**Hand-over after the visit to the lagoon fishing co-operatives**

They need a small air-cooled four-stroke outboard motor for open boats of 4.5 to 6 m. Silt and weed block the cooling passages of their present motors, and the nearest dealer is a day away. Plan on 5,000 a year.

The engine is settled, because we have the supply contract. It is a 224 cc vertical-shaft unit of 13 kg: 4.2 kW and 11 N m at 3,600 rpm, idling at 1,800. It arrives running but without its covers and air filter, which we make to its drawings. Its face has three M8 threads on a 203 mm circle and a 146.05 mm spigot, 3 mm high. The crankshaft is 22.2 mm across and stands out 46 mm, with a 4.76 mm key and a 3/8-24 thread in its end.

The boats have transoms 30 to 50 mm thick and 380 mm high, raked 8 to 16 degrees. The propeller must run in solid water below the boat's bottom, with its shaft within 3 degrees of level. Nothing may hang more than 300 mm below the bottom.

What the users asked for:
- A pull of at least 500 N at a mooring.
- A propeller that stands still at idle.
- A way to go astern when coming alongside.
- Steering and speed control with one hand, and an engine that stops if the helmsman goes overboard.
- A motor that swings up at least 55 degrees for beaching and stays there.
- After hitting a stone, a repair that can be done on the beach.
- One person carries it: 25 kg dry at most.
- Motors stand side by side in a rack, 420 mm for each.

The water is brackish to salt, and rinsing can't be relied on.

Our trade is aluminium die casting and small mechanical assembly. We have no gear-cutting machines.

---

**What hangs below the boat**

The engine fixes the top: a vertical crankshaft, 11 N m at 3,600 rpm. The propeller needs a horizontal shaft about two thirds of a metre lower, so the drive must turn a right angle somewhere. A belt down the leg would still need that turn, so I run a plain shaft down and put a bevel pair at the bottom.

Driven directly, a 200 mm propeller would have a tip speed of 38 m/s and would cavitate. With 12 and 21 teeth the ratio is 1.75, the propeller turns at 2,057 rpm and the tips run at 21.5 m/s. A 240 mm propeller would pull harder, but power grows with the fifth power of diameter. It would want 2.5 times the power at that speed, hence about 2.4 to 1, and a gear of 63 mm or more instead of 47. It would also take the skeg 40 mm deeper, almost to the 300 mm limit. I stay at 200 mm, with 190 mm pitch at 70 mm radius.

An ideal propeller of that size turns 4.15 kW into about 1,000 N at rest. I allow for rather less than two thirds of that and design for 640 N.

We can't cut gears, so both are metal injection moulded in 16MnCr5, case-hardened, with their hubs ground. Straight teeth leave the mould along the axis; spiral ones would have to be turned out. The gear sits ahead of the pinion. Thrust passes from the propeller through its pin, the shaft's shoulder and the gear into a 6003 bearing in the case. A shim behind each gear sets the mesh.

A 4 mm brass pin drives the propeller. It shears at about 2 × 12.6 mm² × 210 MPa × 7.5 mm = 40 N m, twice the 19 N m that the propeller shaft carries. One nut frees the propeller for a new pin.

**Going astern**

The usual answer is a second bevel gear behind the pinion, with a dog clutch. That gear and its bearing would reach 30 mm aft of the drive shaft, where the rear bearing already starts at 24 mm. It also needs a shift rod down the leg. Instead the whole motor turns half round in its mount. The tiller swings from level to 10 degrees past upright, so the grip still reaches the helmsman.

Reversed thrust would swing the leg up. I cast a hook on the back of the leg; turned to the front, it catches a lip on the block that the leg normally leans on. Going ahead, the hook is out of the way and the leg can kick up over a stone.

The tilt bolt is 540 mm above the propeller's axis and the leaning pad 150 mm below the bolt, so the pad carries 640 × 540 / 150 = 2.3 kN. At the hook's floor the leg sees 640 N × 374 mm = 240 N m. The tube there is 42 mm outside and about 32 mm inside, which gives 50 MPa. A sharp corner would multiply that, so the tube flares into the floor with a 5 mm radius.

The leg turns in greased acetal half-liners inside a split collar. A knob presses a pad on the journal to hold a course.

**Standing still at 1,800 rpm**

A hand-worked clutch adds a control to a one-handed job. A centrifugal one needs none. Two sintered shoes of about 0.24 kg each, centred 32 mm out, swing on pivots against two springs of about 190 N. The springs act 13 and 55 mm from each pivot, so they hold 190 × 68 mm = 12.9 N m. The shoes overcome that at about 2,100 rpm, cross a 1 mm gap and take up a 110 mm drum. The linings run ahead of the pivots, so drag presses them on. I estimate 25 N m at full speed.

That gap needs a centred crankshaft, so the clutch housing is bored for the engine's spigot with 0.08 mm of play. The drum's stub runs in two sealed 6805 bearings and drives the shaft through flats, which leave it free lengthwise. Counted as a 9 mm round bar with an M5 hole, the shaft's lower end sees 85 MPa at 11 N m.

**Weight, width and salt**

The engine leaves 12 kg for everything else, so the large pieces are A380 die castings, which also suits our trade and 5,000 a year. A steel tube with a separate fairing would make a leg too, but it adds joints that rust. One casting, cored from both ends, gives tube, fairing, journal and hook together. Castings need draft, so even the journal's shoulders are 5 degree cones. Bearing seats are cored, then machined.

The anti-ventilation plate is separate 3 mm sheet. Cast on the gearcase, it would need a slot 52 mm deep in each half of the die.

Shafts are 420 stainless with hardened seal tracks, and a zinc anode sits on the skeg. The valve cover and clamp pads are 316 stainless, which costs more and is harder to draw, but zinc-plated ones would rust if never rinsed. So would the engine's throttle lever and governor arm, which I have painted, with their pivots masked and then greased, before the covers go on. The clamp screws turn in their pads under load, so their tips are greased against galling. Covers and air box are injection moulded, the drum and valve cover drawn from sheet, the carrying hoop bent from tube. Bearings, seals, fasteners, stop switch, tilt plunger and cable are bought.

The tiller stands to port and the air box to starboard, 191 and 185 mm from the crankshaft. Twisting the grip winds a cable that leaves on the tiller's pivot axis, so raising the arm doesn't change the speed.

**Air over the fins**

The flywheel fan is 164 mm across. The shroud's eye is 148 mm, with a lip, and a scroll moulded inside the shroud closes the fan in and leads the air aft over cylinder and head.

**Holding the transom**

Two M12 screws clamp a pair of hooked arms. A hand's 5 N m gives 5 / (0.16 × 12 mm) = 2.6 kN each. Cast teeth bite the outer face. The thrust rod goes in one of three holes, 5 degrees apart.

**Assembly**

I build the gearcase first: gear and front bearing into the warmed case, then the drive shaft with its bearings and pinion, then the propeller shaft with its cap. Plate and leg follow, then the propeller. The clutch housing takes bearings, drum and stop switch, and goes on the leg. The engine, already wearing its covers and clutch, drops into the spigot bore. Hoop and tiller come next, and last the collar closes round the leg.

**Check against the brief**

The model doesn't yet include the changes that I call for below: it still has the weaker hook root and clamp arm corners, the zinc-plated governor spring, governor link, head bolts and drain plug, and the painted steel hoop, tiller plate and muffler guard.

- Engine interface: met, with three holes on 203 mm, a 146.13 mm bore 4 mm deep for the spigot and a clutch hub bored 22.26 mm.
- Transom thickness: met, 22 to 57 mm.
- Propeller below the bottom: met. The plate lies 404 mm below the hook, 24 mm under a 380 mm transom, and the blade tips 8 mm lower.
- Shaft level: met, within 2.5 degrees.
- Depth below the bottom: met, 252 mm.
- Pull of 500 N: to be tested; 640 N expected. Going ahead bends the hook's root with the same 240 N m as going astern, so this too waits for the stronger root.
- Still at idle: to be tested; the shoes should lift at about 2,100 rpm.
- Astern: missed. The motion is there, but I estimate 137 MPa at the hook's root against a yield of 160. That is too close for a casting that holds a running propeller down: the root must be made stronger before release, until the sum gives half of yield. A thicker wall inside isn't enough: even a solid 42 mm bar would see 33 MPa instead of 50, which leaves 137 × 33 / 50 = 90 MPa at the root. The tube has to grow outside, and the hook, the saddle pad and the thrust block's lip with it. Their sizes have to be worked out, and the strength then tested.
- One-handed control and lanyard stop: met. The grip steers, and its 80 degree twist sets the speed; pulling the lanyard's clip closes the switch that earths the ignition.
- Tilt: met, 60 to 70 degrees according to the trim hole, held by a plunger.
- Strike: to be tested. Changing a sheared pin on the beach: met, with a deep-offset 13 mm ring spanner, as the nut lies inside the hub, a 4 mm hexagon key and a new pin.
- Mass: not yet shown. The model comes to about 22.7 kg of the 25 allowed, though I had aimed at 20.6; the stronger hook and clamp arms may add up to 2.3 kg, and their mass has to be worked out with their sizes.
- Width: met at 376 mm; I had aimed at 360.
- Salt water: missed in part. The valve cover and clamp pads are stainless and the engine's levers are painted, but the governor's spring and link, the head bolts and the drain plug come zinc-plated on the engine and will rust if never rinsed. Stainless ones have to be agreed with the engine's maker, as the spring sets the governed speed. The clutch's drum and shoes are bare steel, and salt damp can reach them through the housing's drains: whether rust sticks the linings to the drum, so that the propeller turns at idle, is to be tested. Hoop, tiller plate and muffler guard are painted steel and will rust where the paint is chipped; they need stainless steel or a tougher coating.

Other weak spots remain. The clamp arms' hook corners come close to yield at 5 N m, so the screws are for hands only. A strong hand could still crack an arm and drop the motor, so before release these corners must be thickened until 5 N m and the thrust together reach only half of yield; that adds weight. This need is missed so far: the new section has to be worked out in the room that the swivel, the transom and the tiller's boss leave. Thrust sideways loads one horn of the thrust block hard; the stress there has to be worked out before release, and the horn thickened if it is too high. The tiller can't fold right over, because dipstick and muffler are in its way. A spanner has little room at the tilt bolt's head. The cylinder head should stay near 200 C, which needs a full-throttle run to prove.

design.py (build123d, millimetres) builds the pieces and their assembly, and ends with product, the parts list, where each made piece names the folder of its shop programs. Part 1 of 3:

FILE: design.py
"""Air-cooled four-stroke outboard motor. The boat lies toward +y, and port is -x."""
from functools import cache
from math import acos, asin, atan2, cos, degrees, exp, hypot, pi, radians, sin, tan

from build123d import *


# Heights above the skeg's tip
PROP_Z, CASE_H, PLATE_T, LEG_H, BELL_H = 120, 108, 3, 474, 81
PLATE_Z = PROP_Z + CASE_H
LEG_Z = PLATE_Z + PLATE_T
BELL_Z = LEG_Z + LEG_H
ENGINE_Z = BELL_Z + BELL_H

# Bevel gears and their bearings, from the point where the shafts' axes cross
MODULE, PINION_TEETH, GEAR_TEETH, PRESSURE_ANGLE, BACKLASH = 2.25, 12, 21, 25, 0.25
BEARINGS = {"6003": (17, 35, 10), "6805": (25, 37, 7), "6202": (15, 35, 11), "6201": (12, 32, 10)}
GEAR_BORE, DRUM_BORE, CAP_BORE, PINION_BORE = (d - 0.015 for _, d, _ in BEARINGS.values())  # M7 seats
MESH_SHIM = 0.5  # one behind each gear, picked from 0.1 to 1 at assembly to set the mesh
PINION_TIP, PINION_BACK, PINION_FLOOR, PINION_TOP, PINION_R, PINION_HUB = 15.2, 24.8, 23.5, 39.5, 13.6, 21.99
GEAR_FACE, GEAR_WEB, GEAR_RIM, GEAR_BACK, GEAR_SEAT, GEAR_R, GEAR_HUB = 12.5, 16.7, 18.2, 19, 20.5, 24, 17.01
NEEDLE_D, NEEDLE_W, NEEDLE_TOP, SEAL_W, SEAL_D, TOP_SEAL_D = 28, 12, 38.5, 7, 26, 35
NEEDLE_BORE = NEEDLE_D - 0.035  # R6 for the drawn cup in light metal
RING_Z, RING_T, RING_GROOVE_D, RING_GROOVE_W = CASE_H - 9, 1.2, 33.7, 1.3  # DIN 472 ring, which takes the pinion's thrust
BALL_TOP = RING_Z - RING_T
BALL_Z = BALL_TOP - BEARINGS["6201"][2]
SPACER_D, SPACER_BORE, SPACER_FLANGE, SPACER_SEAT = 27, 24, 2, BALL_Z - 2.2  # the flange stops the press that seats the needle bearing
SLEEVE_Z, DRIVE_SLEEVE_D, DRIVE_SLEEVE_WALL = PINION_TOP + MESH_SHIM, 16, 1.5
SHAFT_D, SHAFT_END_D, SHAFT_FLATS, SHAFT_FOOT, SHAFT_TOP, TRACK_D, TRACK_TOP = 14, 12, 9, PINION_FLOOR + 1, 606, 13.92, CASE_H + 4
SHAFT_FLAT_SPANS = [(SHAFT_FOOT, PINION_TOP + 1.5), (SHAFT_TOP - 30, SHAFT_TOP)]
PROP_SHAFT_D, PROP_END_D, PROP_FLATS, PROP_SHAFT_NOSE, PROP_SHAFT_TAIL, KEY_SOCKET, KEY_SOCKET_L = 15, 13, 10, -29.5, 98, 4, 4

# Gearcase, bearing cap and propeller
CASE_FACE, CASE_R, CASE_BORE, CAP_SPIGOT, CAP_T, CAP_BOLT_R = 36, 28.5, 51, 12, 4.5, 33
FOOT_BOLTS, CASE_FLANGE_T, OIL_DRAIN, OIL_LEVEL = (40, -56), 6, (-26, -16, -21.5), (-24, 0, 76)
ANODE_AT, ANODE_D, ANODE_T = (6, 2, -44), 24, 7
ORING_Z, ORING_GROOVE_D, ORING_GROOVE_W = -5.5, CASE_BORE - 3.1, 2.65
PROP_Y, HUB_L, HUB_R, NUT_SEAT, PROP_FLOAT, BLADE_Z = 48, 52, 23.5, 34, 0.5, 40
ROOT_PITCH, PROP_PITCH, PITCH_R = 120, 190, 70  # right hand
SHEAR_D, SHEAR_L, SHEAR_Z = 4, 36, 5
BLADE = [(20, 5), (36, 13), (52, 24), (74, 33.5), (92, 25), (100, 3), (93, -17), (75, -34), (50, -45), (25, -50), (3, -45), (-8, -33), (-6, -19)]
BLADE_RAYS = [(-112, 38, 1.8), (-94, 47, 4), (-76, 55, 5.6), (-58, 64, 6.6), (-40, 76, 7), (-22, 92, 6.8), (-4, 104, 5.6), (14, 106, 3.6), (32, 104, 1.6)]  # angle, reach, root

# Leg; its fairing is given as half width, nose and tail
LEG_D, LEG_WALL, LEG_FLANGE_D, LEG_FLANGE_T, LEG_CORE_JOINT = 42, 4, 72, 7, 324
LEG_FAIRING, LEG_FOOT, LEG_WAIST, LEG_FLARE = (8, 259), (26.5, 28, -45), (20.8, 21.5, -31), (0.5, 5, -43)
LEG_BAND, REVERSE_R, REVERSE_HALF, REVERSE_GAP, REVERSE_H = 285, 36, 19, 0.6, 7  # the reverse hook
LEG_ROOT_R, LEG_ROOT_H, LIP_RELIEF = 5, 8, 3.2  # the tube flares into the hook's floor, where the leg bends most; the thrust block's lip clears the flare
LEG_BOLTS = [(x, y) for x in (-24, 24) for y in (-18, 18)]
DRAIN_R, DRAIN_ANGLES, DRAIN_D = 30, (15, 100, 195, 280), 4.5  # one in each pocket of the clutch housing's floor

# Clutch housing and clutch, from the housing's lower face
BELL_FLANGE_R, BELL_FLANGE_T, BELL_BOSS_H, BELL_BEARING_Z = 109, 6, 10, 3.3
BELL_SEAT = BELL_BEARING_Z + 2 * BEARINGS["6805"][2]
ENGINE_PCD, ENGINE_BOLT_ANGLES = 203, (103, 238, 328)  # three-bolt face of vertical-shaft engines
PILOT_D, PILOT_H, PILOT_SEAT = 146.05, 3, 4  # the 5-3/4 in pilot of SAE J609, which centres the crankshaft in the drum
CRANK_D, CRANK_END, CRANK_THREAD, KEY_W, KEY_L = 22.2, -46, 9.525, 4.76, 22  # 7/8 x 1-13/16 in crankshaft, tapped 3/8-24 UNF, with a 3/16 in key
DRUM_Z, DRUM_R, DRUM_T, DRUM_H, DRUM_HOLE = 26, 55, 2.5, 40, 24
STUB_FOOT, STUB_TOP, STUB_COLLAR, STUB_WELL, STUB_WELL_Z = -4, 29.5, 28, 19, 23.5
SHOE_Z, SHOE_T, SHOE_R, LINING_T, LINING_ARC, SHOE_PIVOT = 50, 15.6, 51, 3, 70, (27, 34)  # the linings run ahead of the pivots, so drag applies them
CRANK_SPACER_D, CRANK_SPACER_WALL, CRANK_SPACER_L = 28, 2.5, SHOE_Z - BELL_H - CRANK_END + 1
CLUTCH_HUB_R, CLUTCH_HUB_H, CLUTCH_ARM_Z, CLUTCH_ARM_T = 19, 28, 16, 11
SPRING_X, SPRING_Y, SPRING_Z, SPRING_D, SPRING_WIRE, ANCHOR_D = 28.5, 21, 43.5, 12, 2.2, 5
ANCHOR_GROOVE_D = 3.2
SPRING_L, SPRING_FREE, SPRING_COILS = 2 * SPRING_X + ANCHOR_GROOVE_D + SPRING_WIRE, 51.7, 14  # to the middle of the hooks' wire, behind the anchors
SWITCH_AT, SWITCH_THREAD = (32, 46, 10), 12

# Carrying hoop and tiller
HOOP_D, HOOP_WALL, HOOP_X, HOOP_H, HOOP_END, HOOP_BACK, HOOP_BEND, HOOP_FLAT, HOOP_BOLTS, HOOP_DRAIN = 22, 1.5, 73.5, 37, 30, -150, 50, 62, (-15, 15), 5
TILLER_X, TILLER_Y, TILLER_Z, TILLER_RISE, TILLER_SPLAY, TILLER_RANGE = -164, 15, 702, 30, 2, (-30, 70)  # from level to past upright, for going astern
TILLER_L, TILLER_BOSS_D, TILLER_FACE, SPIGOT_D, BUSH_D, BUSH_FLANGE, BUSH_L, WAVE_GAP, WAVE_T = 156, 42, 35, 28, 33, 2, 28, 2, 0.7
TILLER_PLATE_T, TILLER_FEET, TILLER_FOOT_H, TILLER_LUG_W = 6, [(-37, 13), (37, 13)], 22, 9
BRACKET_X = TILLER_X + TILLER_FACE + WAVE_GAP + BUSH_FLANGE
TILLER_PLATE_X = -HOOP_X - HOOP_WALL - TILLER_PLATE_T
BRACKET_L, CLIP_X = TILLER_PLATE_X - BRACKET_X, BRACKET_X + BUSH_L + 2
TUBE_D, TUBE_WALL, TUBE_START, TUBE_END, TWIST, TWIST_Y, TWIST_SLOT = 22, 1.5, -8, 288, 80, 120, 5.3
TWIST_FLOOR = (TUBE_D / 2 - TUBE_WALL) * cos(radians(TWIST / 2) + asin(2.5 / (TUBE_D / 2 - TUBE_WALL)))
GRIP_Y, GRIP_L, GRIP_RIBS, CABLE_R = 149, 144, 16, TUBE_D / 2 + 2

# Swivel and clamp, from the height of the tilt bolt
TILT_Y, TILT_Z, TILT, RAKE = 85, 660, 65, 12
COLLAR_Z, COLLAR_H, COLLAR_R, LINER_R, LINER_L, LINER_FLANGE, LINER_PEG, PEG_D = -10.5, 53, 27.5, 23.2, 16, 2, 8, 7
COLLAR_TOP, COLLAR_FOOT, WEB_FOOT = COLLAR_Z + COLLAR_H / 2, COLLAR_Z - COLLAR_H / 2, -42
COLLAR_BOLTS, COLLAR_BOSS_H, CAP_GATE = [(x, COLLAR_Z + z) for x in (-29.5, 29.5) for z in (-18.5, 18.5)], 19, 36.3
KNOB_ANGLE, KNOB_SEAT, NIPPLE_Z, PAD_D, PAD_L = 20, 32, -16, 4.8, 5
ARM_X, ARM_T, ARM_RIM, ARM_WEB, TRANSOM_Y, HOOK_Z, ARM_FOOT = 37.5, 19, 14, 5, -4, -28, -165
ARM_SHOULDER = -9  # the tiller's boss passes over it at the outermost trim
ARM_TEETH = range(-45, -160, -15)  # they bite into the transom
JAW_R, RELIEF_R, RELIEF_AT = 14, 9, (TRANSOM_Y + 5.4, HOOK_Z - 7.2)  # the hook's inside corners; the relief takes the transom's edge
ARM_GAP, WASHER_T = ARM_X - ARM_T / 2, 1.6
TRIM_R, TRIM_ANGLES, THRUST_SQUARE, THRUST_WALL = 161, (242.5, 247.5, 252.5), 12, 1.5
THRUST_AT = Vector(0, TILT_Y, 0) + Vector(0, *polar(TRIM_R, TRIM_ANGLES[1] + RAKE))
SADDLE_R, SADDLE_H, SADDLE_DECK, CHEEK_X, CHEEK_T, CHEEK_FOOT, CHEEK_NOSE, BOSS_X = 27.5, 14, 4, 26.5, 3.4, 19, THRUST_AT.Y + 12, ARM_GAP - 0.3
SADDLE_PAD_R, SADDLE_PAD_H, SADDLE_PAD_ARC = 23.5, 12, 80
LOCK_R, LOCK_ANGLE, LOCK_D, LOCK_STROKE, DOG_D, DOG_L = 34, 170, 8, 8, 8.5, 6
JAW_Y, JAW_L, SCREW_Z, SCREW_PITCH, SCREW_THREAD, SCREW_TIP, SCREW_SHANK = TRANSOM_Y + 70, 22, -80, 1.75, 64, 5.5, 18
CLAMP_PAD_D, CLAMP_PAD_H, CLAMP_PAD_T, OPENING, OPENINGS = 32, 11, 2, 48, (22, 59)
SCREW_Y, WING_PIN = TRANSOM_Y + OPENING + CLAMP_PAD_H, 9

# Engine and its covers, from the engine's mounting face
DECK_Z, WALL, POST_R, POST_ANGLES = 211, 2.5, 112, (90, 225, 315)
SHROUD_X, SHROUD_Z, FILLER_NOTCH = 10, 164, (-138, -87, 42)
SHROUD_PLAN = [(0.62, 0), (1.02, 0.24), (0.99, 0.72), (0.5, 1)]  # corners of the half plan, as shares of its width and length
SHROUD_SKIRT = [(0, 140, -236, 136), (30, 134, -230, 133), (35, 129, -224, 131)]  # height, half width, nose, front
SHROUD_CROWN = [(35, 129, -224, 131), (44, 126, -200, 130), (51, 119, -168, 129), (57, 100, -136, 118), (60, 76, -118, 90)]
SCROLL_PLAN = [(115, 103, 100), (-80, 103, 80), (-103, -20, 100), (-103, -92, 50), (-91, -176, 20), (-48, -203, 20), (74, -203, 15), (98, -112, 50)]
SCROLL_FOOT, SCROLL_TIP, SCROLL_DRAFT, EYE_R, EYE_LIP, STRUT_GAP = -12, 1, 0.55, 74, 4.5, 17  # the eye's lip stands 3 over the fan's blades
SCROLL_NOTCHES = [(-100, 7.5, 30, 59, 18), (-57, -198, 11, 30, 13), (0, 103, STRUT_GAP, 20, 60)]  # x, y, width, length, top: ignition module, plug lead, front post
STARTER_R, STARTER_TOP_R, STARTER_CONE_H, STARTER_SLOTS, ROPE_R, ROPE_PULL = 105, 85, 30, 40, 90, 1300
EYELET_D, EYELET_BORE, EYELET_LIP, KNOT_D = 9, 7.2, 1.5, 12
STARTER_SLOPE = degrees(atan2(STARTER_R - STARTER_TOP_R, STARTER_CONE_H))
HANDLE_ROWS = [(0, 8, 8), (10, 11, 9.5), (21, 22, 9.5), (32, 33, 9), (42, 32, 8)]
SLEEVE_D, SLEEVE_L, KNOT_Z = 8, 5, 28  # the sleeves keep the screws' load off the plastics
HEAD_Y, HEAD_BOLTS, ROCKER_AT, COVER_T, GASKET_T, SHIM_T = -196, [(-30, 67), (-30, 131)], (28, -236, 99.5), 1, 1.5, 1.2
COVER_BOLTS = [(x, y) for x in (-38, 38) for y in (-37.5, 37.5)]
GUARD_AT, GUARD_W, GUARD_H, GUARD_R, GUARD_SIDE, GUARD_L, GUARD_T, GUARD_SLANT = (-66, -155, 99.5), 120, 107, 24, 62, 84, 1, 5
GUARD_SLOTS, GUARD_SLOT_L, GUARD_SLOT_W = [(z, 1 + 7.8 * (row - 3.5)) for z in (16, 41) for row in range(8)], 21, 4
GUARD_SCREWS, OUTLET_AT, OUTLET_D = [(-30, 28), (30, -28)], (22, 0), 26
GUARD_VENTS = [(x, y) for x in range(-36, 37, 12) for y in range(-30, 31, 10) if all(hypot(x - u, y - v) > r for u, v, r in [(*OUTLET_AT, 19), *((*s, 11) for s in GUARD_SCREWS)])]
AIRBOX_AT, AIRBOX_SIZE, AIRBOX_L, LID_SIZE, LID_L = (150, -162, 97), (84, 111), 45, (76, 100), 35
DUCT_L, INTAKE_GASKET_T, FILTER_T, FILTER_ROOM = 25.5, 3, 12, 8.5
CARB_BOLTS, LID_SCREWS, LID_RIBS = (-21.5, 21.5), (-33, 33), (-22, -4.5, 4.5, 22)
FILLER_AT, FILLER_LEAN, FILLER_L = (-122, -71, 105), 12, 66
LEVER_AT, GOVERNOR_AT, BUTTERFLY_AT, COCK_AT = (134, -10, 113), (106, -72, 90), (93, -162, 118), (80, 170, 116)

SEAT_SLOPE = tan(radians(0.6))  # draft on cast seats
SHOULDER_SLOPE = tan(radians(5))  # the shoulders of the leg's journal are cones, to leave the die; the liners' flanges are dished to match
X, Y, Z, O, CUT = Vector(1, 0, 0), Vector(0, 1, 0), Vector(0, 0, 1), Vector(0, 0, 0), Mode.SUBTRACT
PITCH, TAP_DRILL = {5: 0.8, 6: 1, 8: 1.25, CRANK_THREAD: 1.058, 12: 1.75}, {5: 4.2, 6: 5, 8: 6.8, CRANK_THREAD: 8.5, 12: 10.2}


# ---------------------------------------------------------------- features

def polar(r, angle):
    return r * cos(radians(angle)), r * sin(radians(angle))


def facing(at, way):
    return Plane(origin=at, z_dir=way).location


def outline(*corners):
    """A face from corners (u, v) or (u, v, radius)."""
    clockwise = sum(a[0] * b[1] - b[0] * a[1] for a, b in zip(corners, corners[1:] + corners[:1])) < 0
    face = Face(Wire.make_polygon([c[:2] for c in (corners[::-1] if clockwise else corners)]))
    for u, v, radius in (c for c in corners if len(c) == 3):
        face = face.fillet_2d(radius, [face.vertices().sort_by_distance((u, v, 0))[0]])
    return face


def rounded(w, h, r, z=0):
    return Pos(0, 0, z) * outline((-w / 2, -h / 2, r), (w / 2, -h / 2, r), (w / 2, h / 2, r), (-w / 2, h / 2, r))


def revolved(*corners, arc=360):
    """A solid from corners (r, z), turned about the z axis."""
    return Solid.revolve(Plane.XZ * outline(*corners), arc, Axis.Z)


def turned(*corners, at=Location(), mode=Mode.ADD):
    add(at * revolved(*corners), mode=mode)


def post(d, length, at=O, way=Z, draft=0, mode=Mode.ADD):
    """A cylinder, or a cone that narrows by draft."""
    turned((0, 0), (d / 2, 0), (d / 2 - length * tan(radians(draft)), length), (0, length), at=facing(at, way), mode=mode)


def block(xs, ys, zs, r=0, along=None, mode=Mode.ADD):
    """A box between limits; its edges (all, or those along one axis) have radius r."""
    box = Solid.make_box(xs[1] - xs[0], ys[1] - ys[0], zs[1] - zs[0], Plane((xs[0], ys[0], zs[0])))
    add(box.fillet(r, box.edges().filter_by(along) if along else box.edges()) if r else box, mode=mode)


def foil(z, half, nose, tail, full, shoulder=0.3):
    """A streamlined section, widest on the drive shaft's axis."""
    fore = Edge.make_bezier((0, nose, z), (0.5 * half, 0.97 * nose, z), (half, 0.55 * nose, z), (half, 0, z))
    aft = Edge.make_bezier((half, 0, z), (half, shoulder * tail, z), (full * half, 0.6 * tail, z), (full * half, 0.98 * tail, z), (0, tail, z))
    return Face(Wire([fore, aft, aft.mirror(Plane.YZ), fore.mirror(Plane.YZ)]))


def flange(face, z, thickness):
    """A cast flange whose underside has draft from the parting at x = 0."""
    wedge = Plane.XZ * outline((0, 0), (50, 50 * SEAT_SLOPE), (50, thickness), (-50, thickness), (-50, 50 * SEAT_SLOPE))
    add(Pos(0, 0, z) * (Solid.extrude(face, Z * thickness) & Pos(0, -100) * Solid.extrude(wedge, Y * 200)))


def hole(at, along, d, depth, **more):
    return dict(at=tuple(at), along=tuple(along), d=d, depth=depth, **more)


def tapped(at, along, m, length, depth=None):
    return hole(at, along, TAP_DRILL[m], depth or length + 3 * PITCH[m], tap=m, tap_depth=length)


def drill(holes):
    """Cuts holes with a 118 degree point; threads are plain, at their major diameter."""
    cutters = []
    for h in holes:
        r = h.get("ream", h["d"]) / 2
        mouth = [(h["tap"] / 2, 0), (h["tap"] / 2, h["tap_depth"]), (r, h["tap_depth"])] if "tap" in h else [(r, 0)]
        cutters.append(facing(h["at"], h["along"]) * revolved((0, 0), *mouth, (r, h["depth"]), (0, h["depth"] + 0.6 * r)))
    add(cutters, mode=CUT)


def cored(holes, depth):
    """Cuts the tapered leads that the die's pins leave for drilled holes."""
    for h in holes:
        post(h["d"] - 0.6, depth, h["at"], h["along"], 1.2, mode=CUT)


def finished(blank, holes):
    with BuildPart() as part:
        add(blank)
        drill(holes)
    return part.part


def ring(bore, d, length):
    with BuildPart() as part:
        turned((bore / 2, 0), (d / 2, 0), (d / 2, length), (bore / 2, length))
    return part.part


def mill_flats(across, z0, z1):
    for xs in ((across / 2, 20), (-20, -across / 2)):
        block(xs, (-20, 20), (z0, z1), mode=CUT)


def flatted_bore(d, across, z0, z1):
    with BuildSketch(Plane.XY.offset(z0)) as socket:
        Circle(d / 2)
        Rectangle(across, d, mode=Mode.INTERSECT)
    extrude(socket.sketch, z1 - z0, mode=CUT)


# ---------------------------------------------------------------- lower unit

CAP_THREADS = [tapped((0, -CASE_FACE, z), Y, 6, 13) for z in (-CAP_BOLT_R, CAP_BOLT_R)]
OIL_THREADS = [tapped(OIL_DRAIN, X, 6, 20, 24), tapped(OIL_LEVEL, X, 6, 13, 14)]
CASE_HOLES = [*CAP_THREADS, *(hole((0, y, CASE_H), -Z, 6.6, CASE_FLANGE_T + 1) for y in FOOT_BOLTS), *OIL_THREADS, tapped(ANODE_AT, -X, 6, 15, 17)]
FORWARD, CASE_TAIL = facing(O, Y), FOOT_BOLTS[1] - 9
FRONT_SEAT = GEAR_SEAT + BEARINGS["6003"][2]
# The cored rooms; the mouth of each seat is flared, as its lead-in
GEAR_ROOM = [(0, -CASE_FACE), (26.2, -CASE_FACE), (25.2, 2.2 - CASE_FACE), (24.7, GEAR_SEAT - 0.3, 0.8), (18, GEAR_SEAT - 0.3), (17.2, GEAR_SEAT + 1), (17.05, FRONT_SEAT - 0.3), (14, FRONT_SEAT - 0.3),
             (13.5, 39, 2), (6, 48, 3), (0, 49)]
SHAFT_ROOM = [(0, 18), (13.5, 18), (13.7, NEEDLE_TOP + 0.5), (14.15, NEEDLE_TOP + 2), (14.6, SPACER_SEAT + 0.3), (15.55, SPACER_SEAT + 0.3), (15.7, CASE_H - SEAL_W - 0.8), (16.4, CASE_H - SEAL_W + 0.3),
              (17.1, CASE_H - SEAL_W + 0.3), (17.2, CASE_H - 1.5), (18, CASE_H), (0, CASE_H)]
TAIL_ROOM, TAIL_ROOM_AT = [(0, -27), (2.2, -27), (3.3, 0), (0, 0)], Pos(0, -22.8, CASE_H)

def gearcase_casting():
    with BuildPart() as part:
        with BuildSketch():
            with BuildLine():
                Polyline((0, 55), (0, -CASE_FACE), (CASE_R, -CASE_FACE), (CASE_R - 0.4, 16))
                Spline((CASE_R - 0.4, 16), (22, 36), (12, 49), (0, 55), tangents=((0, 1), (-1, 0.1)))
            make_face()
        revolve(axis=Axis.Y)
        loft([foil(z, half, half + 4, -half - 11, 0.14, 0.47) for z, half in ((12, 20), (30, 17.8), (50, 17), (76, 17.8), (CASE_H - 4, 20.7))])
        extrude(Plane.YZ * outline((-15, 26), (1 - CASE_FACE, 26), (1 - CASE_FACE, CASE_H - 2), (-15, CASE_H - 2)), 2, both=True, taper=30)
        skeg = outline((38, -12), (24, -48, 60), (-27, -PROP_Z, 8), (-46, -PROP_Z, 3), (-46, -52, 8), (-CASE_FACE + 1, -42), (-CASE_FACE + 1, -12))
        extrude(Plane.YZ * skeg, 2.5, both=True, taper=15)
        for way in (X, -X):
            post(10, 5, (0, -39, -64), way, 20)
            post(14, ANODE_AT[0], (0, *ANODE_AT[1:]), way, 3)
        side = [(22, 14, 30), (22.5, -14, 60), (6.5, CASE_TAIL + 0.1, 3)]
        flange(outline((0, 60, 8), *side, (0, CASE_TAIL), *((-x, y, r) for x, y, r in side[::-1])), CASE_H - CASE_FLANGE_T, CASE_FLANGE_T)
        for z in (-CAP_BOLT_R, CAP_BOLT_R):
            turned((0, 0), (6, 0), (6, 17, 4), (0, 20), at=facing((0, -CASE_FACE, z), Y))
        post(12, -OIL_DRAIN[0], OIL_DRAIN, X, -1.5)
        post(12, 9, OIL_LEVEL, X, -2)
        turned(*GEAR_ROOM, at=FORWARD, mode=CUT)
        turned(*SHAFT_ROOM, mode=CUT)
        cored(CAP_THREADS, 16)
        cored(OIL_THREADS, 7)
        for way in (X, -X):
            cored([hole(way * ANODE_AT[0] + (0, *ANODE_AT[1:]), -way, TAP_DRILL[6], 0)], ANODE_AT[0])
        turned(*TAIL_ROOM, at=TAIL_ROOM_AT, mode=CUT)
    return part.part


def make_gearcase():
    with BuildPart() as part:
        add(gearcase_casting())
        post(CASE_BORE, CAP_SPIGOT + 2, -Y * CASE_FACE, Y, mode=CUT)
        post(GEAR_BORE, FRONT_SEAT, O, Y, mode=CUT)
        post(NEEDLE_BORE, CASE_H - 15, Z * 15, mode=CUT)
        post(PINION_BORE, CASE_H, Z * SPACER_SEAT, mode=CUT)
        post(TOP_SEAL_D, SEAL_W, Z * CASE_H, -Z, mode=CUT)
        post(RING_GROOVE_D, RING_GROOVE_W, Z * RING_Z, -Z, mode=CUT)
        drill(CASE_HOLES)
    return part.part


CAP_SEAT = BEARINGS["6202"][2] - CAP_SPIGOT
CAP_HOLES = [hole((0, y, CAP_T), -Z, 6.6, CAP_T + 1) for y in (-CAP_BOLT_R, CAP_BOLT_R)]


def bearing_cap(stock=0):
    """Stock lies on the spigot and in the seats."""
    with BuildPart() as part:
        extrude(outline((0, 47, 6), (24, 15, 24), (24, -15, 24), (0, -47, 6), (-24, -15, 24), (-24, 15, 24)), CAP_T, taper=2)
        turned((0, 0), (CASE_R, 0), (CASE_R - 0.3, CAP_T), (17.5, CAP_T), (17.3, 10, 1), (0, 10))
        r, seat, seal = CASE_BORE / 2 - 0.03, CAP_BORE / 2, SEAL_D / 2
        if stock:
            turned((0, 0), (r + 1.5 * stock, 0), (r + stock, -CAP_SPIGOT - stock), (0, -CAP_SPIGOT - stock))
        else:
            low, high, root = ORING_Z - ORING_GROOVE_W / 2, ORING_Z + ORING_GROOVE_W / 2, ORING_GROOVE_D / 2
            turned((0, 0), (r, 0), (r, high), (root, high), (root, low), (r, low), (r, 1.5 - CAP_SPIGOT), (r - 0.6, -CAP_SPIGOT), (0, -CAP_SPIGOT))
        turned((0, -13), (seat - stock, -13), (seat - 2 * stock, CAP_SEAT - stock), (seal - stock, CAP_SEAT - stock), (seal - 1.7 * stock, SEAL_W - stock), (8.2, SEAL_W - stock), (8, 10), (0, 10), mode=CUT)
    return part.part


def make_bearing_cap():
    return finished(bearing_cap(), CAP_HOLES)


def cut_bevel_teeth(teeth, mate):
    """Straight bevel teeth, whose apex is the origin; a gap lies on +y."""
    cone, reach = atan2(teeth, mate), MODULE * hypot(teeth, mate) / 2
    r = reach * tan(cone)
    base, involute = r * cos(radians(PRESSURE_ANGLE)), lambda a: tan(a) - a
    half = lambda q: (pi * MODULE + BACKLASH) / (4 * r) - involute(radians(PRESSURE_ANGLE)) + involute(acos(base / q))
    root, top = r - 1.15 * MODULE, r + 1.2 * MODULE
    start = max(base + 0.05, root + 0.3)
    flank = [(q * cos(half(q)) - r, q * sin(half(q))) for q in (start + (top - start) * k / 5 for k in range(6))]
    foot = (root - r, flank[0][1] - 0.3)
    side = [Edge.make_line(foot, flank[0]), Edge.make_spline([Vector(p) for p in flank])]
    ends = [Edge.make_line(p, (p[0], -p[1])) for p in (foot, flank[-1])]
    gap = Wire([*side, *ends, *(e.mirror(Plane.XZ) for e in side)])
    section = lambda f: Rot(0, degrees(cone), 0) * Pos(0, 0, f * reach) * gap.transform_geometry(Matrix([[f, 0, 0, 0], [0, f, 0, 0], [0, 0, f, 0]]))
    with PolarLocations(0, teeth, 90):
        add(Solid.make_loft([section(0.5), section(1.2)], ruled=True), mode=CUT)


def make_pinion(stock=0):  # with stock on its hub for grinding; its teeth are moulded in metal, for want of a bevel generator
    hub = PINION_HUB / 2 + stock
    with BuildPart() as part:
        turned((2.75, PINION_TIP), (10.3, PINION_TIP), (PINION_R, 20), (PINION_R, PINION_BACK), (2.75, PINION_BACK))
        cut_bevel_teeth(PINION_TEETH, GEAR_TEETH)
        turned((2.75, PINION_BACK), (hub, PINION_BACK), (hub, PINION_TOP - 0.5), (hub - 0.5, PINION_TOP), (2.75, PINION_TOP))
        flatted_bore(SHAFT_END_D + 0.1, SHAFT_FLATS + 0.1, PINION_FLOOR, PINION_TOP)
    return part.part


def make_gear(stock=0):  # moulded in metal, like the pinion
    hub, shoulder = GEAR_HUB / 2 + stock, GEAR_SEAT - MESH_SHIM
    with BuildPart() as part:
        turned((0, GEAR_FACE), (13.5, GEAR_FACE), (16, 7.7), (GEAR_R, 11.6), (GEAR_R, GEAR_RIM), (GEAR_R - 0.8, GEAR_BACK), (21.5, GEAR_BACK), (13, GEAR_WEB, 2), (11, GEAR_WEB, 1), (10.7, shoulder), (hub, shoulder),
               (hub, FRONT_SEAT - 0.5), (hub - 0.5, FRONT_SEAT), (0, FRONT_SEAT))
        cut_bevel_teeth(GEAR_TEETH, PINION_TEETH)
        flatted_bore(PROP_END_D + 0.1, PROP_FLATS + 0.1, GEAR_FACE, FRONT_SEAT)
    return part.part


def shaft_end(d, z, way):
    return [(d / 2 - 0.6, z), (d / 2, z + 0.6 * way)][::way]


SPACER_OUTSIDE = [(SPACER_D / 2, NEEDLE_TOP), (SPACER_D / 2, SPACER_SEAT), (PINION_BORE / 2 - 0.1, SPACER_SEAT), (PINION_BORE / 2 - 0.1, SPACER_SEAT + SPACER_FLANGE)]
SPACER_HOLES = [hole((-SPACER_D / 2, 0, OIL_LEVEL[2]), X, 6, SPACER_D + 1)]  # oil reaches the upper bearing and the seal


def make_bearing_spacer():
    return finished(revolved((SPACER_BORE / 2, NEEDLE_TOP), *SPACER_OUTSIDE, (SPACER_BORE / 2, SPACER_SEAT + SPACER_FLANGE)), SPACER_HOLES)


def make_pinion_sleeve():
    return ring(DRIVE_SLEEVE_D - 2 * DRIVE_SLEEVE_WALL, DRIVE_SLEEVE_D, BALL_Z - SLEEVE_Z)


DRIVE_SEAT_D, DRIVE_FOOT_D = SHAFT_END_D + 0.01, SHAFT_END_D - 0.03  # k5 under the ball bearing
DRIVE_FOOT = [*shaft_end(DRIVE_FOOT_D, SHAFT_FOOT, 1), (DRIVE_FOOT_D / 2, BALL_Z - 2), (DRIVE_SEAT_D / 2, BALL_Z - 1), (DRIVE_SEAT_D / 2, BALL_TOP), (TRACK_D / 2, BALL_TOP)]
DRIVE_HEAD = [(SHAFT_D / 2, SHAFT_TOP - 34), (SHAFT_END_D / 2, SHAFT_TOP - 31), *shaft_end(SHAFT_END_D, SHAFT_TOP, -1)]
DRIVE_HOLE = tapped(Z * SHAFT_FOOT, Z, 5, 13)


def make_drive_shaft():  # the seal's track is hardened and ground
    with BuildPart() as part:
        turned((0, SHAFT_FOOT), *DRIVE_FOOT, (TRACK_D / 2, TRACK_TOP), (SHAFT_D / 2, TRACK_TOP), *DRIVE_HEAD, (0, SHAFT_TOP))
        for span in SHAFT_FLAT_SPANS:
            mill_flats(SHAFT_FLATS, *span)
        drill([DRIVE_HOLE])
    return part.part


PROP_COLLAR, PROP_SHOULDER = CASE_FACE - CAP_SPIGOT - 0.4, PROP_Y + NUT_SEAT + PROP_FLOAT  # the nut seats on the shoulder, and puts no load on the pin
PROP_SEAT_D, PROP_LAND_D, PROP_SEAT_END = PROP_SHAFT_D + 0.01, PROP_SHAFT_D - 0.02, CASE_FACE - 0.5  # k5 for the bearing, h9 for seal and propeller
PROP_SHAFT_FORE = [*shaft_end(PROP_END_D, PROP_SHAFT_NOSE, 1), (PROP_END_D / 2, -GEAR_FACE), (PROP_SHAFT_D / 2, -GEAR_FACE), (PROP_SHAFT_D / 2, PROP_COLLAR - 6), (9, PROP_COLLAR - 4)]
PROP_SHAFT_AFT = [(9, PROP_COLLAR), (PROP_SEAT_D / 2, PROP_COLLAR), (PROP_SEAT_D / 2, PROP_SEAT_END), (PROP_LAND_D / 2, PROP_SEAT_END), *shaft_end(PROP_LAND_D, PROP_SHOULDER, -1),
                  (4, PROP_SHOULDER), *shaft_end(8, PROP_SHAFT_TAIL, -1)]
SHEAR_HOLE = hole((PROP_SHAFT_D / 2, 0, PROP_Y + SHEAR_Z), -X, SHEAR_D + 0.1, PROP_SHAFT_D + 1)
KEY_HOLE = hole(Z * PROP_SHAFT_TAIL, -Z, KEY_SOCKET, KEY_SOCKET_L + 2)  # a hexagon key holds the shaft while its nut is undone


def make_propeller_shaft():
    with BuildPart() as part:
        turned((0, PROP_SHAFT_NOSE), *PROP_SHAFT_FORE, *PROP_SHAFT_AFT, (0, PROP_SHAFT_TAIL))
        mill_flats(PROP_FLATS, PROP_SHAFT_NOSE, -GEAR_FACE)
        drill([SHEAR_HOLE, KEY_HOLE])
        with BuildSketch(Plane.XY.offset(PROP_SHAFT_TAIL)):
            RegularPolygon(KEY_SOCKET / 2 + 0.05, 6, major_radius=False)
        extrude(amount=-KEY_SOCKET_L, mode=CUT)
    return part.part


def make_pin(d, length):
    with BuildPart() as part:
        post(d, length)
    return part.part


def on_helix(angle, *corners):
    """A radial section on the blade's helix, whose pitch grows from the root outward."""
    gain = lambda r: (PROP_PITCH - ROOT_PITCH) * (r - HUB_R) / (PITCH_R - HUB_R) * (angle + 15) / 360
    return Pos(0, 0, BLADE_Z + ROOT_PITCH * angle / 360) * Rot(0, 0, angle) * (Plane.XZ * outline(*((r, z + gain(r)) for r, z in corners)))


def under_blades(reach):
    """All that lies on the boat's side of the die's parting, which follows the blades and ramps back between them."""
    below = lambda angle: on_helix(angle, (HUB_R - 2, -150), (reach, -150), (reach, 0), (HUB_R - 2, 0)).outer_wire()
    angles = [ray[0] for ray in BLADE_RAYS]
    start, end = below(angles[-1]), Rot(0, 0, 180) * below(angles[0])
    halves = Solid.make_loft([below(a) for a in angles]), Solid.make_loft([start, end], ruled=True)
    return [Rot(0, 0, turn) * half for turn in (0, 180) for half in halves]


PROP_HOLES = [hole(O, Z, PROP_SHAFT_D, NUT_SEAT + 3, ream=PROP_SHAFT_D + 0.1)]


def propeller_casting():
    draft = HUB_L * SEAT_SLOPE
    with BuildPart() as blade:
        loft([on_helix(a, (HUB_R - 3, -t / 2), (r, -0.7), (r, 0.7), (HUB_R - 3, t / 2)) for a, r, t in BLADE_RAYS])
        with BuildSketch(Plane.XY.offset(-5)):
            with BuildLine():
                Spline(*BLADE)
                Polyline(BLADE[-1], (0, 0), BLADE[0])
            make_face()
        extrude(amount=HUB_L + 25, dir=Z, mode=Mode.INTERSECT)
    with BuildPart() as skirt:  # the hub's draft under the blades
        add(under_blades(HUB_R + 6))
        turned((0, 0), (HUB_R + 0.05, 0), (HUB_R + 0.05 + draft, HUB_L - 2), (0, HUB_L - 2), mode=Mode.INTERSECT)
    with BuildPart() as room:
        turned((12, 0), (12.8, NUT_SEAT - 5, 1), (14.8, NUT_SEAT - 3, 1), (15.3, HUB_L - 4, 1), (18.7, HUB_L - 4, 1), (19.6, 0))
        for angle in (45, 135):
            extrude(Rot(0, 0, angle) * outline((-25, -1.2), (25, -1.2), (25, 1.2), (-25, 1.2)), HUB_L, taper=-0.8, mode=CUT)
    with BuildPart() as part:
        turned((0, 0), (HUB_R, 0), (HUB_R - draft, HUB_L, 2), (12, HUB_L, 1), (11.3, NUT_SEAT), (0, NUT_SEAT))
        add(skirt.part)
        with PolarLocations(0, 2):
            add(blade.part)
        add(room.part, mode=CUT)
        extrude(outline((-14, -2.3), (14, -2.3), (14, 2.3), (-14, 2.3)), SHEAR_Z + SHEAR_D / 2, taper=1.5, mode=CUT)
        post(PROP_SHAFT_D - 0.5, NUT_SEAT, draft=1.5, mode=CUT)
    return part.part


def make_propeller():
    return finished(propeller_casting(), PROP_HOLES)


PLATE_OUTLINE = [(0, 62, 12), (29, 12, 25), (36, -14, 6), (39, -24), (52, -24, 2), (52, -138, 2), (0, -153, 150), (-52, -138, 2), (-52, -24, 2), (-39, -24), (-36, -14, 6), (-29, 12, 25)]
PLATE_HOLES = [(0, 0, 18), (0, -74, 6), *((0, y, 6.6) for y in FOOT_BOLTS)]  # shaft, drain and bolts


def flat_piece(corners, holes, thickness):
    with BuildPart() as part:
        extrude(outline(*corners), thickness)
        for x, y, d in holes:
            post(d, thickness, (x, y, 0), mode=CUT)
    return part.part


def make_ventilation_plate():
    return flat_piece(PLATE_OUTLINE, PLATE_HOLES, PLATE_T)


FOOT_THREADS = [tapped((0, y, 0), Z, 6, 13) for y in FOOT_BOLTS]
LEG_HOLES = [*FOOT_THREADS, *(hole((x, y, LEG_H), -Z, 6.6, LEG_FLANGE_T + 1) for x, y in LEG_BOLTS),
             *(hole((*polar(DRAIN_R, a), LEG_H), -Z, DRAIN_D, LEG_FLANGE_T + 1) for a in DRAIN_ANGLES)]


def fairing(wall):
    """Lofts the leg's streamlined part, which flares toward the plate; with a wall, the room inside it."""
    low, high, sections = *LEG_FAIRING, []
    for share in ((k / 15) ** 1.5 for k in range(16)):
        flare = exp(-share * 16)
        half, nose, tail = (a + (b - a) * share + c * flare for a, b, c in zip(LEG_FOOT, LEG_WAIST, LEG_FLARE))
        sections.append(foil(low + (high - low) * share - wall * (0.6 + 1.7 * flare), half - wall, nose - wall, tail + wall, 0.7))
    loft(sections)


def leg_casting():
    r, tilt, under = LEG_D / 2, TILT_Z - LEG_Z, LEG_H - LEG_FLANGE_T
    top, foot = tilt + COLLAR_TOP + LINER_FLANGE, tilt + COLLAR_FOOT - LINER_FLANGE - 0.6
    rim, inside = tilt + THRUST_AT.Z - 1, -SADDLE_R - REVERSE_GAP
    with BuildPart() as hook:  # turned to the front for reverse, it catches the thrust block's lip
        extrude(Plane.YZ * outline((-5, 254.5), (-5, rim - REVERSE_H), (inside, rim - REVERSE_H, 1.5), (inside, rim), (-REVERSE_R - 1.5, rim), (-REVERSE_R - 1.5, 258), (-32, 254.5)), REVERSE_HALF, both=True, taper=1)
        post(2 * REVERSE_R, LEG_H, mode=Mode.INTERSECT)
    with BuildPart() as root:
        turned((r - 2, -2), (r + 6.5, -2), (r + 6.5, -0.4), (r + 1.2, 0, LEG_ROOT_R), (r - 0.1, LEG_ROOT_H), (r - 2, LEG_ROOT_H), at=Pos(0, 0, rim - REVERSE_H))
        block((-REVERSE_HALF, REVERSE_HALF), (inside, 0), (0, LEG_H), mode=Mode.INTERSECT)
    with BuildPart() as plinth:
        extrude(outline((0, 60, 10), (28.5, 10, 30), (28.5, -45, 60), (18, -92.8, 3), (0, -93), (-18, -92.8, 3), (-28.5, -45, 60), (-28.5, 10, 30)), 12)
        extrude(Plane.XZ * outline((-30, 0), (30, 0), (30, 8.6), (0, 9.2), (-30, 8.6)), 100, both=True, mode=Mode.INTERSECT)
    with BuildPart() as room:
        fairing(LEG_WALL)
        post(11.5, 45, (0, FOOT_BOLTS[1], -2), Z, -1, mode=CUT)
        post(32.4, LEG_CORE_JOINT - 240, Z * 240, Z, 0.9)
        post(33.4, LEG_H + 3 - LEG_CORE_JOINT, Z * (LEG_H + 3), -Z, 0.7)
    with BuildPart() as part:
        add(plinth.part)
        fairing(0)
        turned((0, 240), (r - 1, 240), (r - 1, 256), (r, 262), (r, LEG_BAND), (r - 0.5, LEG_BAND + 1), (r - 0.5, foot - 5), (r + 2.5, foot - 2), (r + 2.5, foot - 2.5 * SHOULDER_SLOPE), (r, foot), (r, top),
               (r + 3.5, top + 3.5 * SHOULDER_SLOPE), (r + 3.5, top + 4), (r + 2, top + 6), (r + 2, LEG_H - 1), (20.9, LEG_H - 1), (20.8, LEG_H + 3), (0, LEG_H + 3))
        flange(Face(Wire.make_circle(LEG_FLANGE_D / 2)), under, LEG_FLANGE_T)
        add([hook.part, root.part])
        extrude(Plane.YZ * outline((-38, 7), (-38, 75), (-42, 75), (-50, 32, 40), (-91, 10), (-91, 7)), 3, both=True, taper=5)
        extrude(Plane.YZ * outline((-3.5, top + 3), (3.5, top + 3), (3.5, under + 2), (-3.5, under + 2)), 30, both=True, taper=1.5)
        turned((0, 5), (6.2, 5), (6.2, 25, 4), (0, 26), at=Pos(0, FOOT_BOLTS[0]))
        post(9, 6, (-22, 0, 17), -X, 15)
        add(room.part, mode=CUT)
        cored(FOOT_THREADS, 22)
        post(11, 4.5, -Y * 82, Z, 15, mode=CUT)
    return part.part


def make_leg():
    return finished(leg_casting(), LEG_HOLES)

# ---------------------------------------------------------------- clutch

ENGINE_BOLTS = [polar(ENGINE_PCD / 2, a) for a in ENGINE_BOLT_ANGLES]
HOOP_SEATS = [(side * (HOOP_X - HOOP_WALL), y, HOOP_H) for side in (-1, 1) for y in HOOP_BOLTS]
LEG_THREADS, HOOP_THREADS = [tapped((x, y, 0), Z, 6, 15) for x, y in LEG_BOLTS], [tapped(at, X if at[0] < 0 else -X, 8, 13, 14) for at in HOOP_SEATS]
BELL_HOLES = [*LEG_THREADS, *HOOP_THREADS, *(hole((*polar(DRAIN_R, a), 0), Z, DRAIN_D, 7) for a in DRAIN_ANGLES), tapped(SWITCH_AT, -Y, 12, SWITCH_THREAD + 4, SWITCH_THREAD + 4)]
PILOT_BORE = PILOT_D + 0.08


def clutch_housing_casting():
    under = BELL_H - BELL_FLANGE_T
    with BuildPart() as part:
        turned((20.7, 0), (38, 0), (38.5, 17, 3), (66.5, 23, 9), (75, under - 0.8, 3), (BELL_FLANGE_R - 0.3, under), (BELL_FLANGE_R, BELL_H), (73.5, BELL_H), (72.6, BELL_H - 1),
               (72.5, BELL_H - PILOT_SEAT + 0.3), (71.3, BELL_H - PILOT_SEAT + 0.3), (63, 26.5, 6), (35, 20.5, 3), (34.3, 5, 2), (24.5, 5, 2), (23, BELL_SEAT + 3, 1), (15.7, BELL_SEAT + 3),
               (15.9, BELL_SEAT - 0.3), (17.9, BELL_SEAT - 0.3), (18.2, BELL_BEARING_Z + 1), (19, BELL_BEARING_Z - 0.3), (20.6, BELL_BEARING_Z - 0.3))
        for x, y in LEG_BOLTS:
            extrude(Rot(0, 0, degrees(atan2(y, x))) * Pos(0, 0, 3) * outline((21.5, -6), (35.5, -6), (35.5, 6), (21.5, 6)), 16.5, taper=2)
        for x, y in ENGINE_BOLTS:
            post(14.6, BELL_BOSS_H - 2, (x, y, BELL_H - 2), -Z, 2)
            post(9, BELL_H, (x, y, BELL_H), -Z, 1, mode=CUT)
        for angle in (26, 154, 206, -26):
            loft([Rot(0, 0, angle) * Pos(0, 0, z) * outline((r0, -w), (r1, -w), (r1, w), (r0, w)) for z, r0, r1, w in ((57, 70, 71, 1.7), (under + 1, 73, 94, 2.3))])
        for at in HOOP_SEATS:
            post(16, 7.5, at, X if at[0] < 0 else -X, -3)
        x, y, z = SWITCH_AT
        lug = outline((x - 9.5, z - 9.5, 8), (x + 9.5, z - 9.5, 8), (x + 10.5, 21.5), (x - 10.5, 21.5))
        loft([Plane.XZ.offset(-y) * lug, Pos(0, y - SWITCH_THREAD + 0.5) * Rot(2, 0, 0) * (Plane.XZ * lug)])
        cored(BELL_HOLES[-1:], SWITCH_THREAD - 2.5)
        extrude(Pos(x + 1, y - SWITCH_THREAD / 2) * rounded(14, 4.5, 2, z + 10), 8, taper=-3, mode=CUT)
        cored(LEG_THREADS, 17)
    return part.part


def make_clutch_housing():
    with BuildPart() as part:
        add(clutch_housing_casting())
        post(LEG_D, BELL_BEARING_Z, mode=CUT)
        post(DRUM_BORE, BELL_SEAT, mode=CUT)
        post(PILOT_BORE, PILOT_SEAT, Z * BELL_H, -Z, mode=CUT)
        drill(BELL_HOLES)
    return part.part


def cup(inside, outside, height, hole_d):
    """A drawn cup that stands on its floor, from the corners of its two faces."""
    with BuildPart() as part:
        turned((hole_d / 2, 0), *outside, (outside[-1][0], height), (inside[-1][0], height), *inside[::-1], (hole_d / 2, inside[0][1]))
    return part.part


DRUM = ([(DRUM_R, DRUM_T, 7.5)], [(DRUM_R + DRUM_T, 0, 7.5 + DRUM_T)], DRUM_H, DRUM_HOLE + 0.1)


def make_clutch_drum():
    return cup(*DRUM)


STUB_R, STUB_GROOVE, STUB_SLOT = BEARINGS["6805"][0] / 2 + 0.005, (11.95, BELL_BEARING_Z - 1.3, BELL_BEARING_Z), (SHAFT_FLATS + 0.2, SHAFT_END_D + 0.3)
STUB_LOWER = [*shaft_end(2 * STUB_R, STUB_FOOT, 1), (STUB_R, BELL_SEAT), (STUB_COLLAR / 2, BELL_SEAT)]
STUB_UPPER = [(STUB_COLLAR / 2, DRUM_Z), (DRUM_HOLE / 2, DRUM_Z), *shaft_end(DRUM_HOLE, STUB_TOP, -1)]


def make_drum_stub():
    root, low, high = STUB_GROOVE
    with BuildPart() as part:
        turned((0, STUB_FOOT), *STUB_LOWER, *STUB_UPPER, (0, STUB_TOP))
        turned((root, low), (root + 2, low), (root + 2, high), (root, high), mode=CUT)
        with BuildSketch():
            Rectangle(*STUB_SLOT)
        extrude(amount=STUB_TOP, both=True, mode=CUT)
        post(STUB_WELL, STUB_TOP, Z * STUB_WELL_Z, mode=CUT)  # room for the crank bolt's head
    return part.part


def make_crank_spacer():
    return ring(CRANK_SPACER_D - 2 * CRANK_SPACER_WALL, CRANK_SPACER_D, CRANK_SPACER_L)


SHOE_PIVOTS = [SHOE_PIVOT, (-SHOE_PIVOT[0], -SHOE_PIVOT[1])]
CLUTCH_HUB_HOLES = [tapped((x, y, CLUTCH_ARM_Z), Z, 6, CLUTCH_ARM_T + 2) for x, y in SHOE_PIVOTS]


def clutch_hub_blank():
    with BuildPart() as part:
        post(2 * CLUTCH_HUB_R, CLUTCH_HUB_H)
        with BuildSketch(Plane.XY.offset(CLUTCH_ARM_Z)):
            SlotCenterPoint((0, 0), SHOE_PIVOT, 20)
        extrude(amount=CLUTCH_ARM_T)
        post(CRANK_D + 0.06, CLUTCH_HUB_H, mode=CUT)
        block((0, CRANK_D / 2 + KEY_W / 2 + 0.2), (-KEY_W / 2 - 0.03, KEY_W / 2 + 0.03), (0, CLUTCH_HUB_H), 0.3, Axis.Z, mode=CUT)
    return part.part


def make_clutch_hub():
    return finished(clutch_hub_blank(), CLUTCH_HUB_HOLES)


def make_clutch_shoe():
    with BuildPart() as part:
        with BuildSketch() as plan:
            Circle(SHOE_R)
            split(bisect_by=Plane.YZ.offset(CLUTCH_HUB_R))
            fillet(plan.vertices().group_by(Axis.X)[0], 3)
            with Locations(SHOE_PIVOT):
                Circle(4.1, mode=CUT)
            with Locations((SPRING_X, -SPRING_Y), (SPRING_X, SPRING_Y)):
                Circle(ANCHOR_D / 2, mode=CUT)
        extrude(amount=SHOE_T)
    return part.part


def make_shoe_lining():
    with BuildPart() as part:
        with BuildSketch(Plane.XZ.rotated((0, 0, -LINING_ARC / 2))):
            add(outline((SHOE_R, 0), (SHOE_R + LINING_T, 0.4), (SHOE_R + LINING_T, SHOE_T - 0.4), (SHOE_R, SHOE_T)))
        revolve(axis=Axis.Z, revolution_arc=LINING_ARC)
    return part.part


def make_clutch_spring():
    with BuildPart() as part:
        add(ring(SPRING_D - 2 * SPRING_WIRE, SPRING_D, SPRING_L))
        for z in (SPRING_L / 2 - SPRING_X, SPRING_L / 2 + SPRING_X):
            post(ANCHOR_D, 2 * SPRING_D, (0, -SPRING_D, z), Y, mode=CUT)
    return part.part


# ---------------------------------------------------------------- hoop and tiller

def make_hoop():
    wide, run = pi * (HOOP_D - HOOP_WALL) / 2 + HOOP_WALL, 1.2 * HOOP_D
    y0, y1 = HOOP_END - HOOP_FLAT, HOOP_END - HOOP_FLAT - run
    section = lambda y, w, h: Plane.XZ.offset(-y) * Pos(HOOP_X, 0) * rounded(w, h, w / 2 - 0.01)
    with BuildPart() as end:
        extrude(section(y0, 2 * HOOP_WALL, wide), HOOP_FLAT, dir=Y)
        loft([section(y0, 2 * HOOP_WALL, wide), section(y1, HOOP_D, HOOP_D)])
        loft([section(y0 - 0.5, 0.4, wide - 2 * HOOP_WALL), section(y1, HOOP_D - 2 * HOOP_WALL, HOOP_D - 2 * HOOP_WALL)], mode=CUT)
        drill([hole((HOOP_X + 5, y, 0), -X, 8.5, 10) for y in HOOP_BOLTS])
    with BuildPart() as part:
        with BuildLine() as path:
            FilletPolyline((HOOP_X, y1), (HOOP_X, HOOP_BACK), (-HOOP_X, HOOP_BACK), (-HOOP_X, y1), radius=HOOP_BEND)
        with BuildSketch(Plane.XZ.offset(-y1)):
            with Locations((HOOP_X, 0)):
                Circle(HOOP_D / 2 - 0.05)
                Circle(HOOP_D / 2 - HOOP_WALL + 0.05, mode=CUT)
        sweep(path=path.line)
        add([end.part, end.part.mirror(Plane.YZ)])
        post(HOOP_DRAIN, HOOP_D, Y * HOOP_BACK, -Z, mode=CUT)
    return part.part


HOOP_RISE = BELL_Z + HOOP_H - TILLER_Z
TILLER_PLATE_OUTLINE = [(-50, -11, 8), (50, -11, 8), (50, 25, 8), (14, HOOP_RISE + 15, 8), (-40.5, HOOP_RISE + 15, 8), (-40.5, 26, 3), (-50, 21, 3)]
TILLER_PLATE_HOLES = [*((y, z, 9) for y, z in TILLER_FEET), *((y - TILLER_Y, HOOP_RISE, 9) for y in HOOP_BOLTS)]
ADJUSTER_HOLES = [tapped(O, Z, 6, TILLER_PLATE_T + 2)]  # on the tiller's axis, so that raising it leaves the throttle alone


def make_tiller_plate():
    return finished(flat_piece(TILLER_PLATE_OUTLINE, TILLER_PLATE_HOLES, TILLER_PLATE_T), ADJUSTER_HOLES)


def make_tiller_bracket():
    seat = BRACKET_L - TILLER_FOOT_H
    (left, up), (right, _) = TILLER_FEET
    with BuildPart() as part:
        post(46, BUSH_L, Z * BUSH_L, -Z, 1.5)
        extrude(Pos(0, 0, BUSH_L) * outline((left - 12, up - 10, 11), (0, -26, 21), (right + 12, up - 10, 11), (right + 12, up + 12, 11), (left - 12, up + 12, 11)), seat - BUSH_L, taper=2)
        for y, z in TILLER_FEET:
            post(22, BRACKET_L - BUSH_L, (y, z, BUSH_L), Z, 2)
            post(9.8, BRACKET_L, (y, z, BRACKET_L), -Z, 1, mode=CUT)
        for angle, side in zip(TILLER_RANGE, (-1, 1)):  # stops for the tiller's lug
            lug = outline(*((r, side * (TILLER_LUG_W / 2 + w)) for r, w in ((15, 0), (32, 0), (30, 6), (15, 7.5))))
            extrude(Rot(0, 0, TILLER_RISE + angle) * lug, BUSH_L, taper=-0.6)
        post(BUSH_D + 0.9, BUSH_L, O, Z, 0.9, mode=CUT)
    return part.part


def make_tiller_bush():
    with BuildPart() as part:
        turned((SPIGOT_D / 2 + 0.5, -BUSH_FLANGE), (23.5, -BUSH_FLANGE), (23.5, 0), (BUSH_D / 2 + 0.25, 0), (BUSH_D / 2 - 0.17, BUSH_L - 0.5), (SPIGOT_D / 2 + 0.2, BUSH_L - 0.5))
    return part.part


TWIST_SEAT = 17.5
TILLER_HOLES = [hole(Y * TILLER_L, -Y, TUBE_D, TILLER_L - 6, ream=TUBE_D + 0.2), tapped((0, TWIST_Y, -TWIST_SEAT), Z, 5, 9, 10)]
SPLAY = Rot(0, 0, -TILLER_SPLAY)  # the arm leans away from the engine, which leaves 25 of room round the raised grip
OUTBOARD = SPLAY * facing(O, X)
TILLER_ROOM = [(0, -17), (16.5, -17), (14.3, TILLER_FACE - 5, 2), (10.4, TILLER_FACE - 5), (8.4, CLIP_X - TILLER_X + 4), (0, CLIP_X - TILLER_X + 4)]
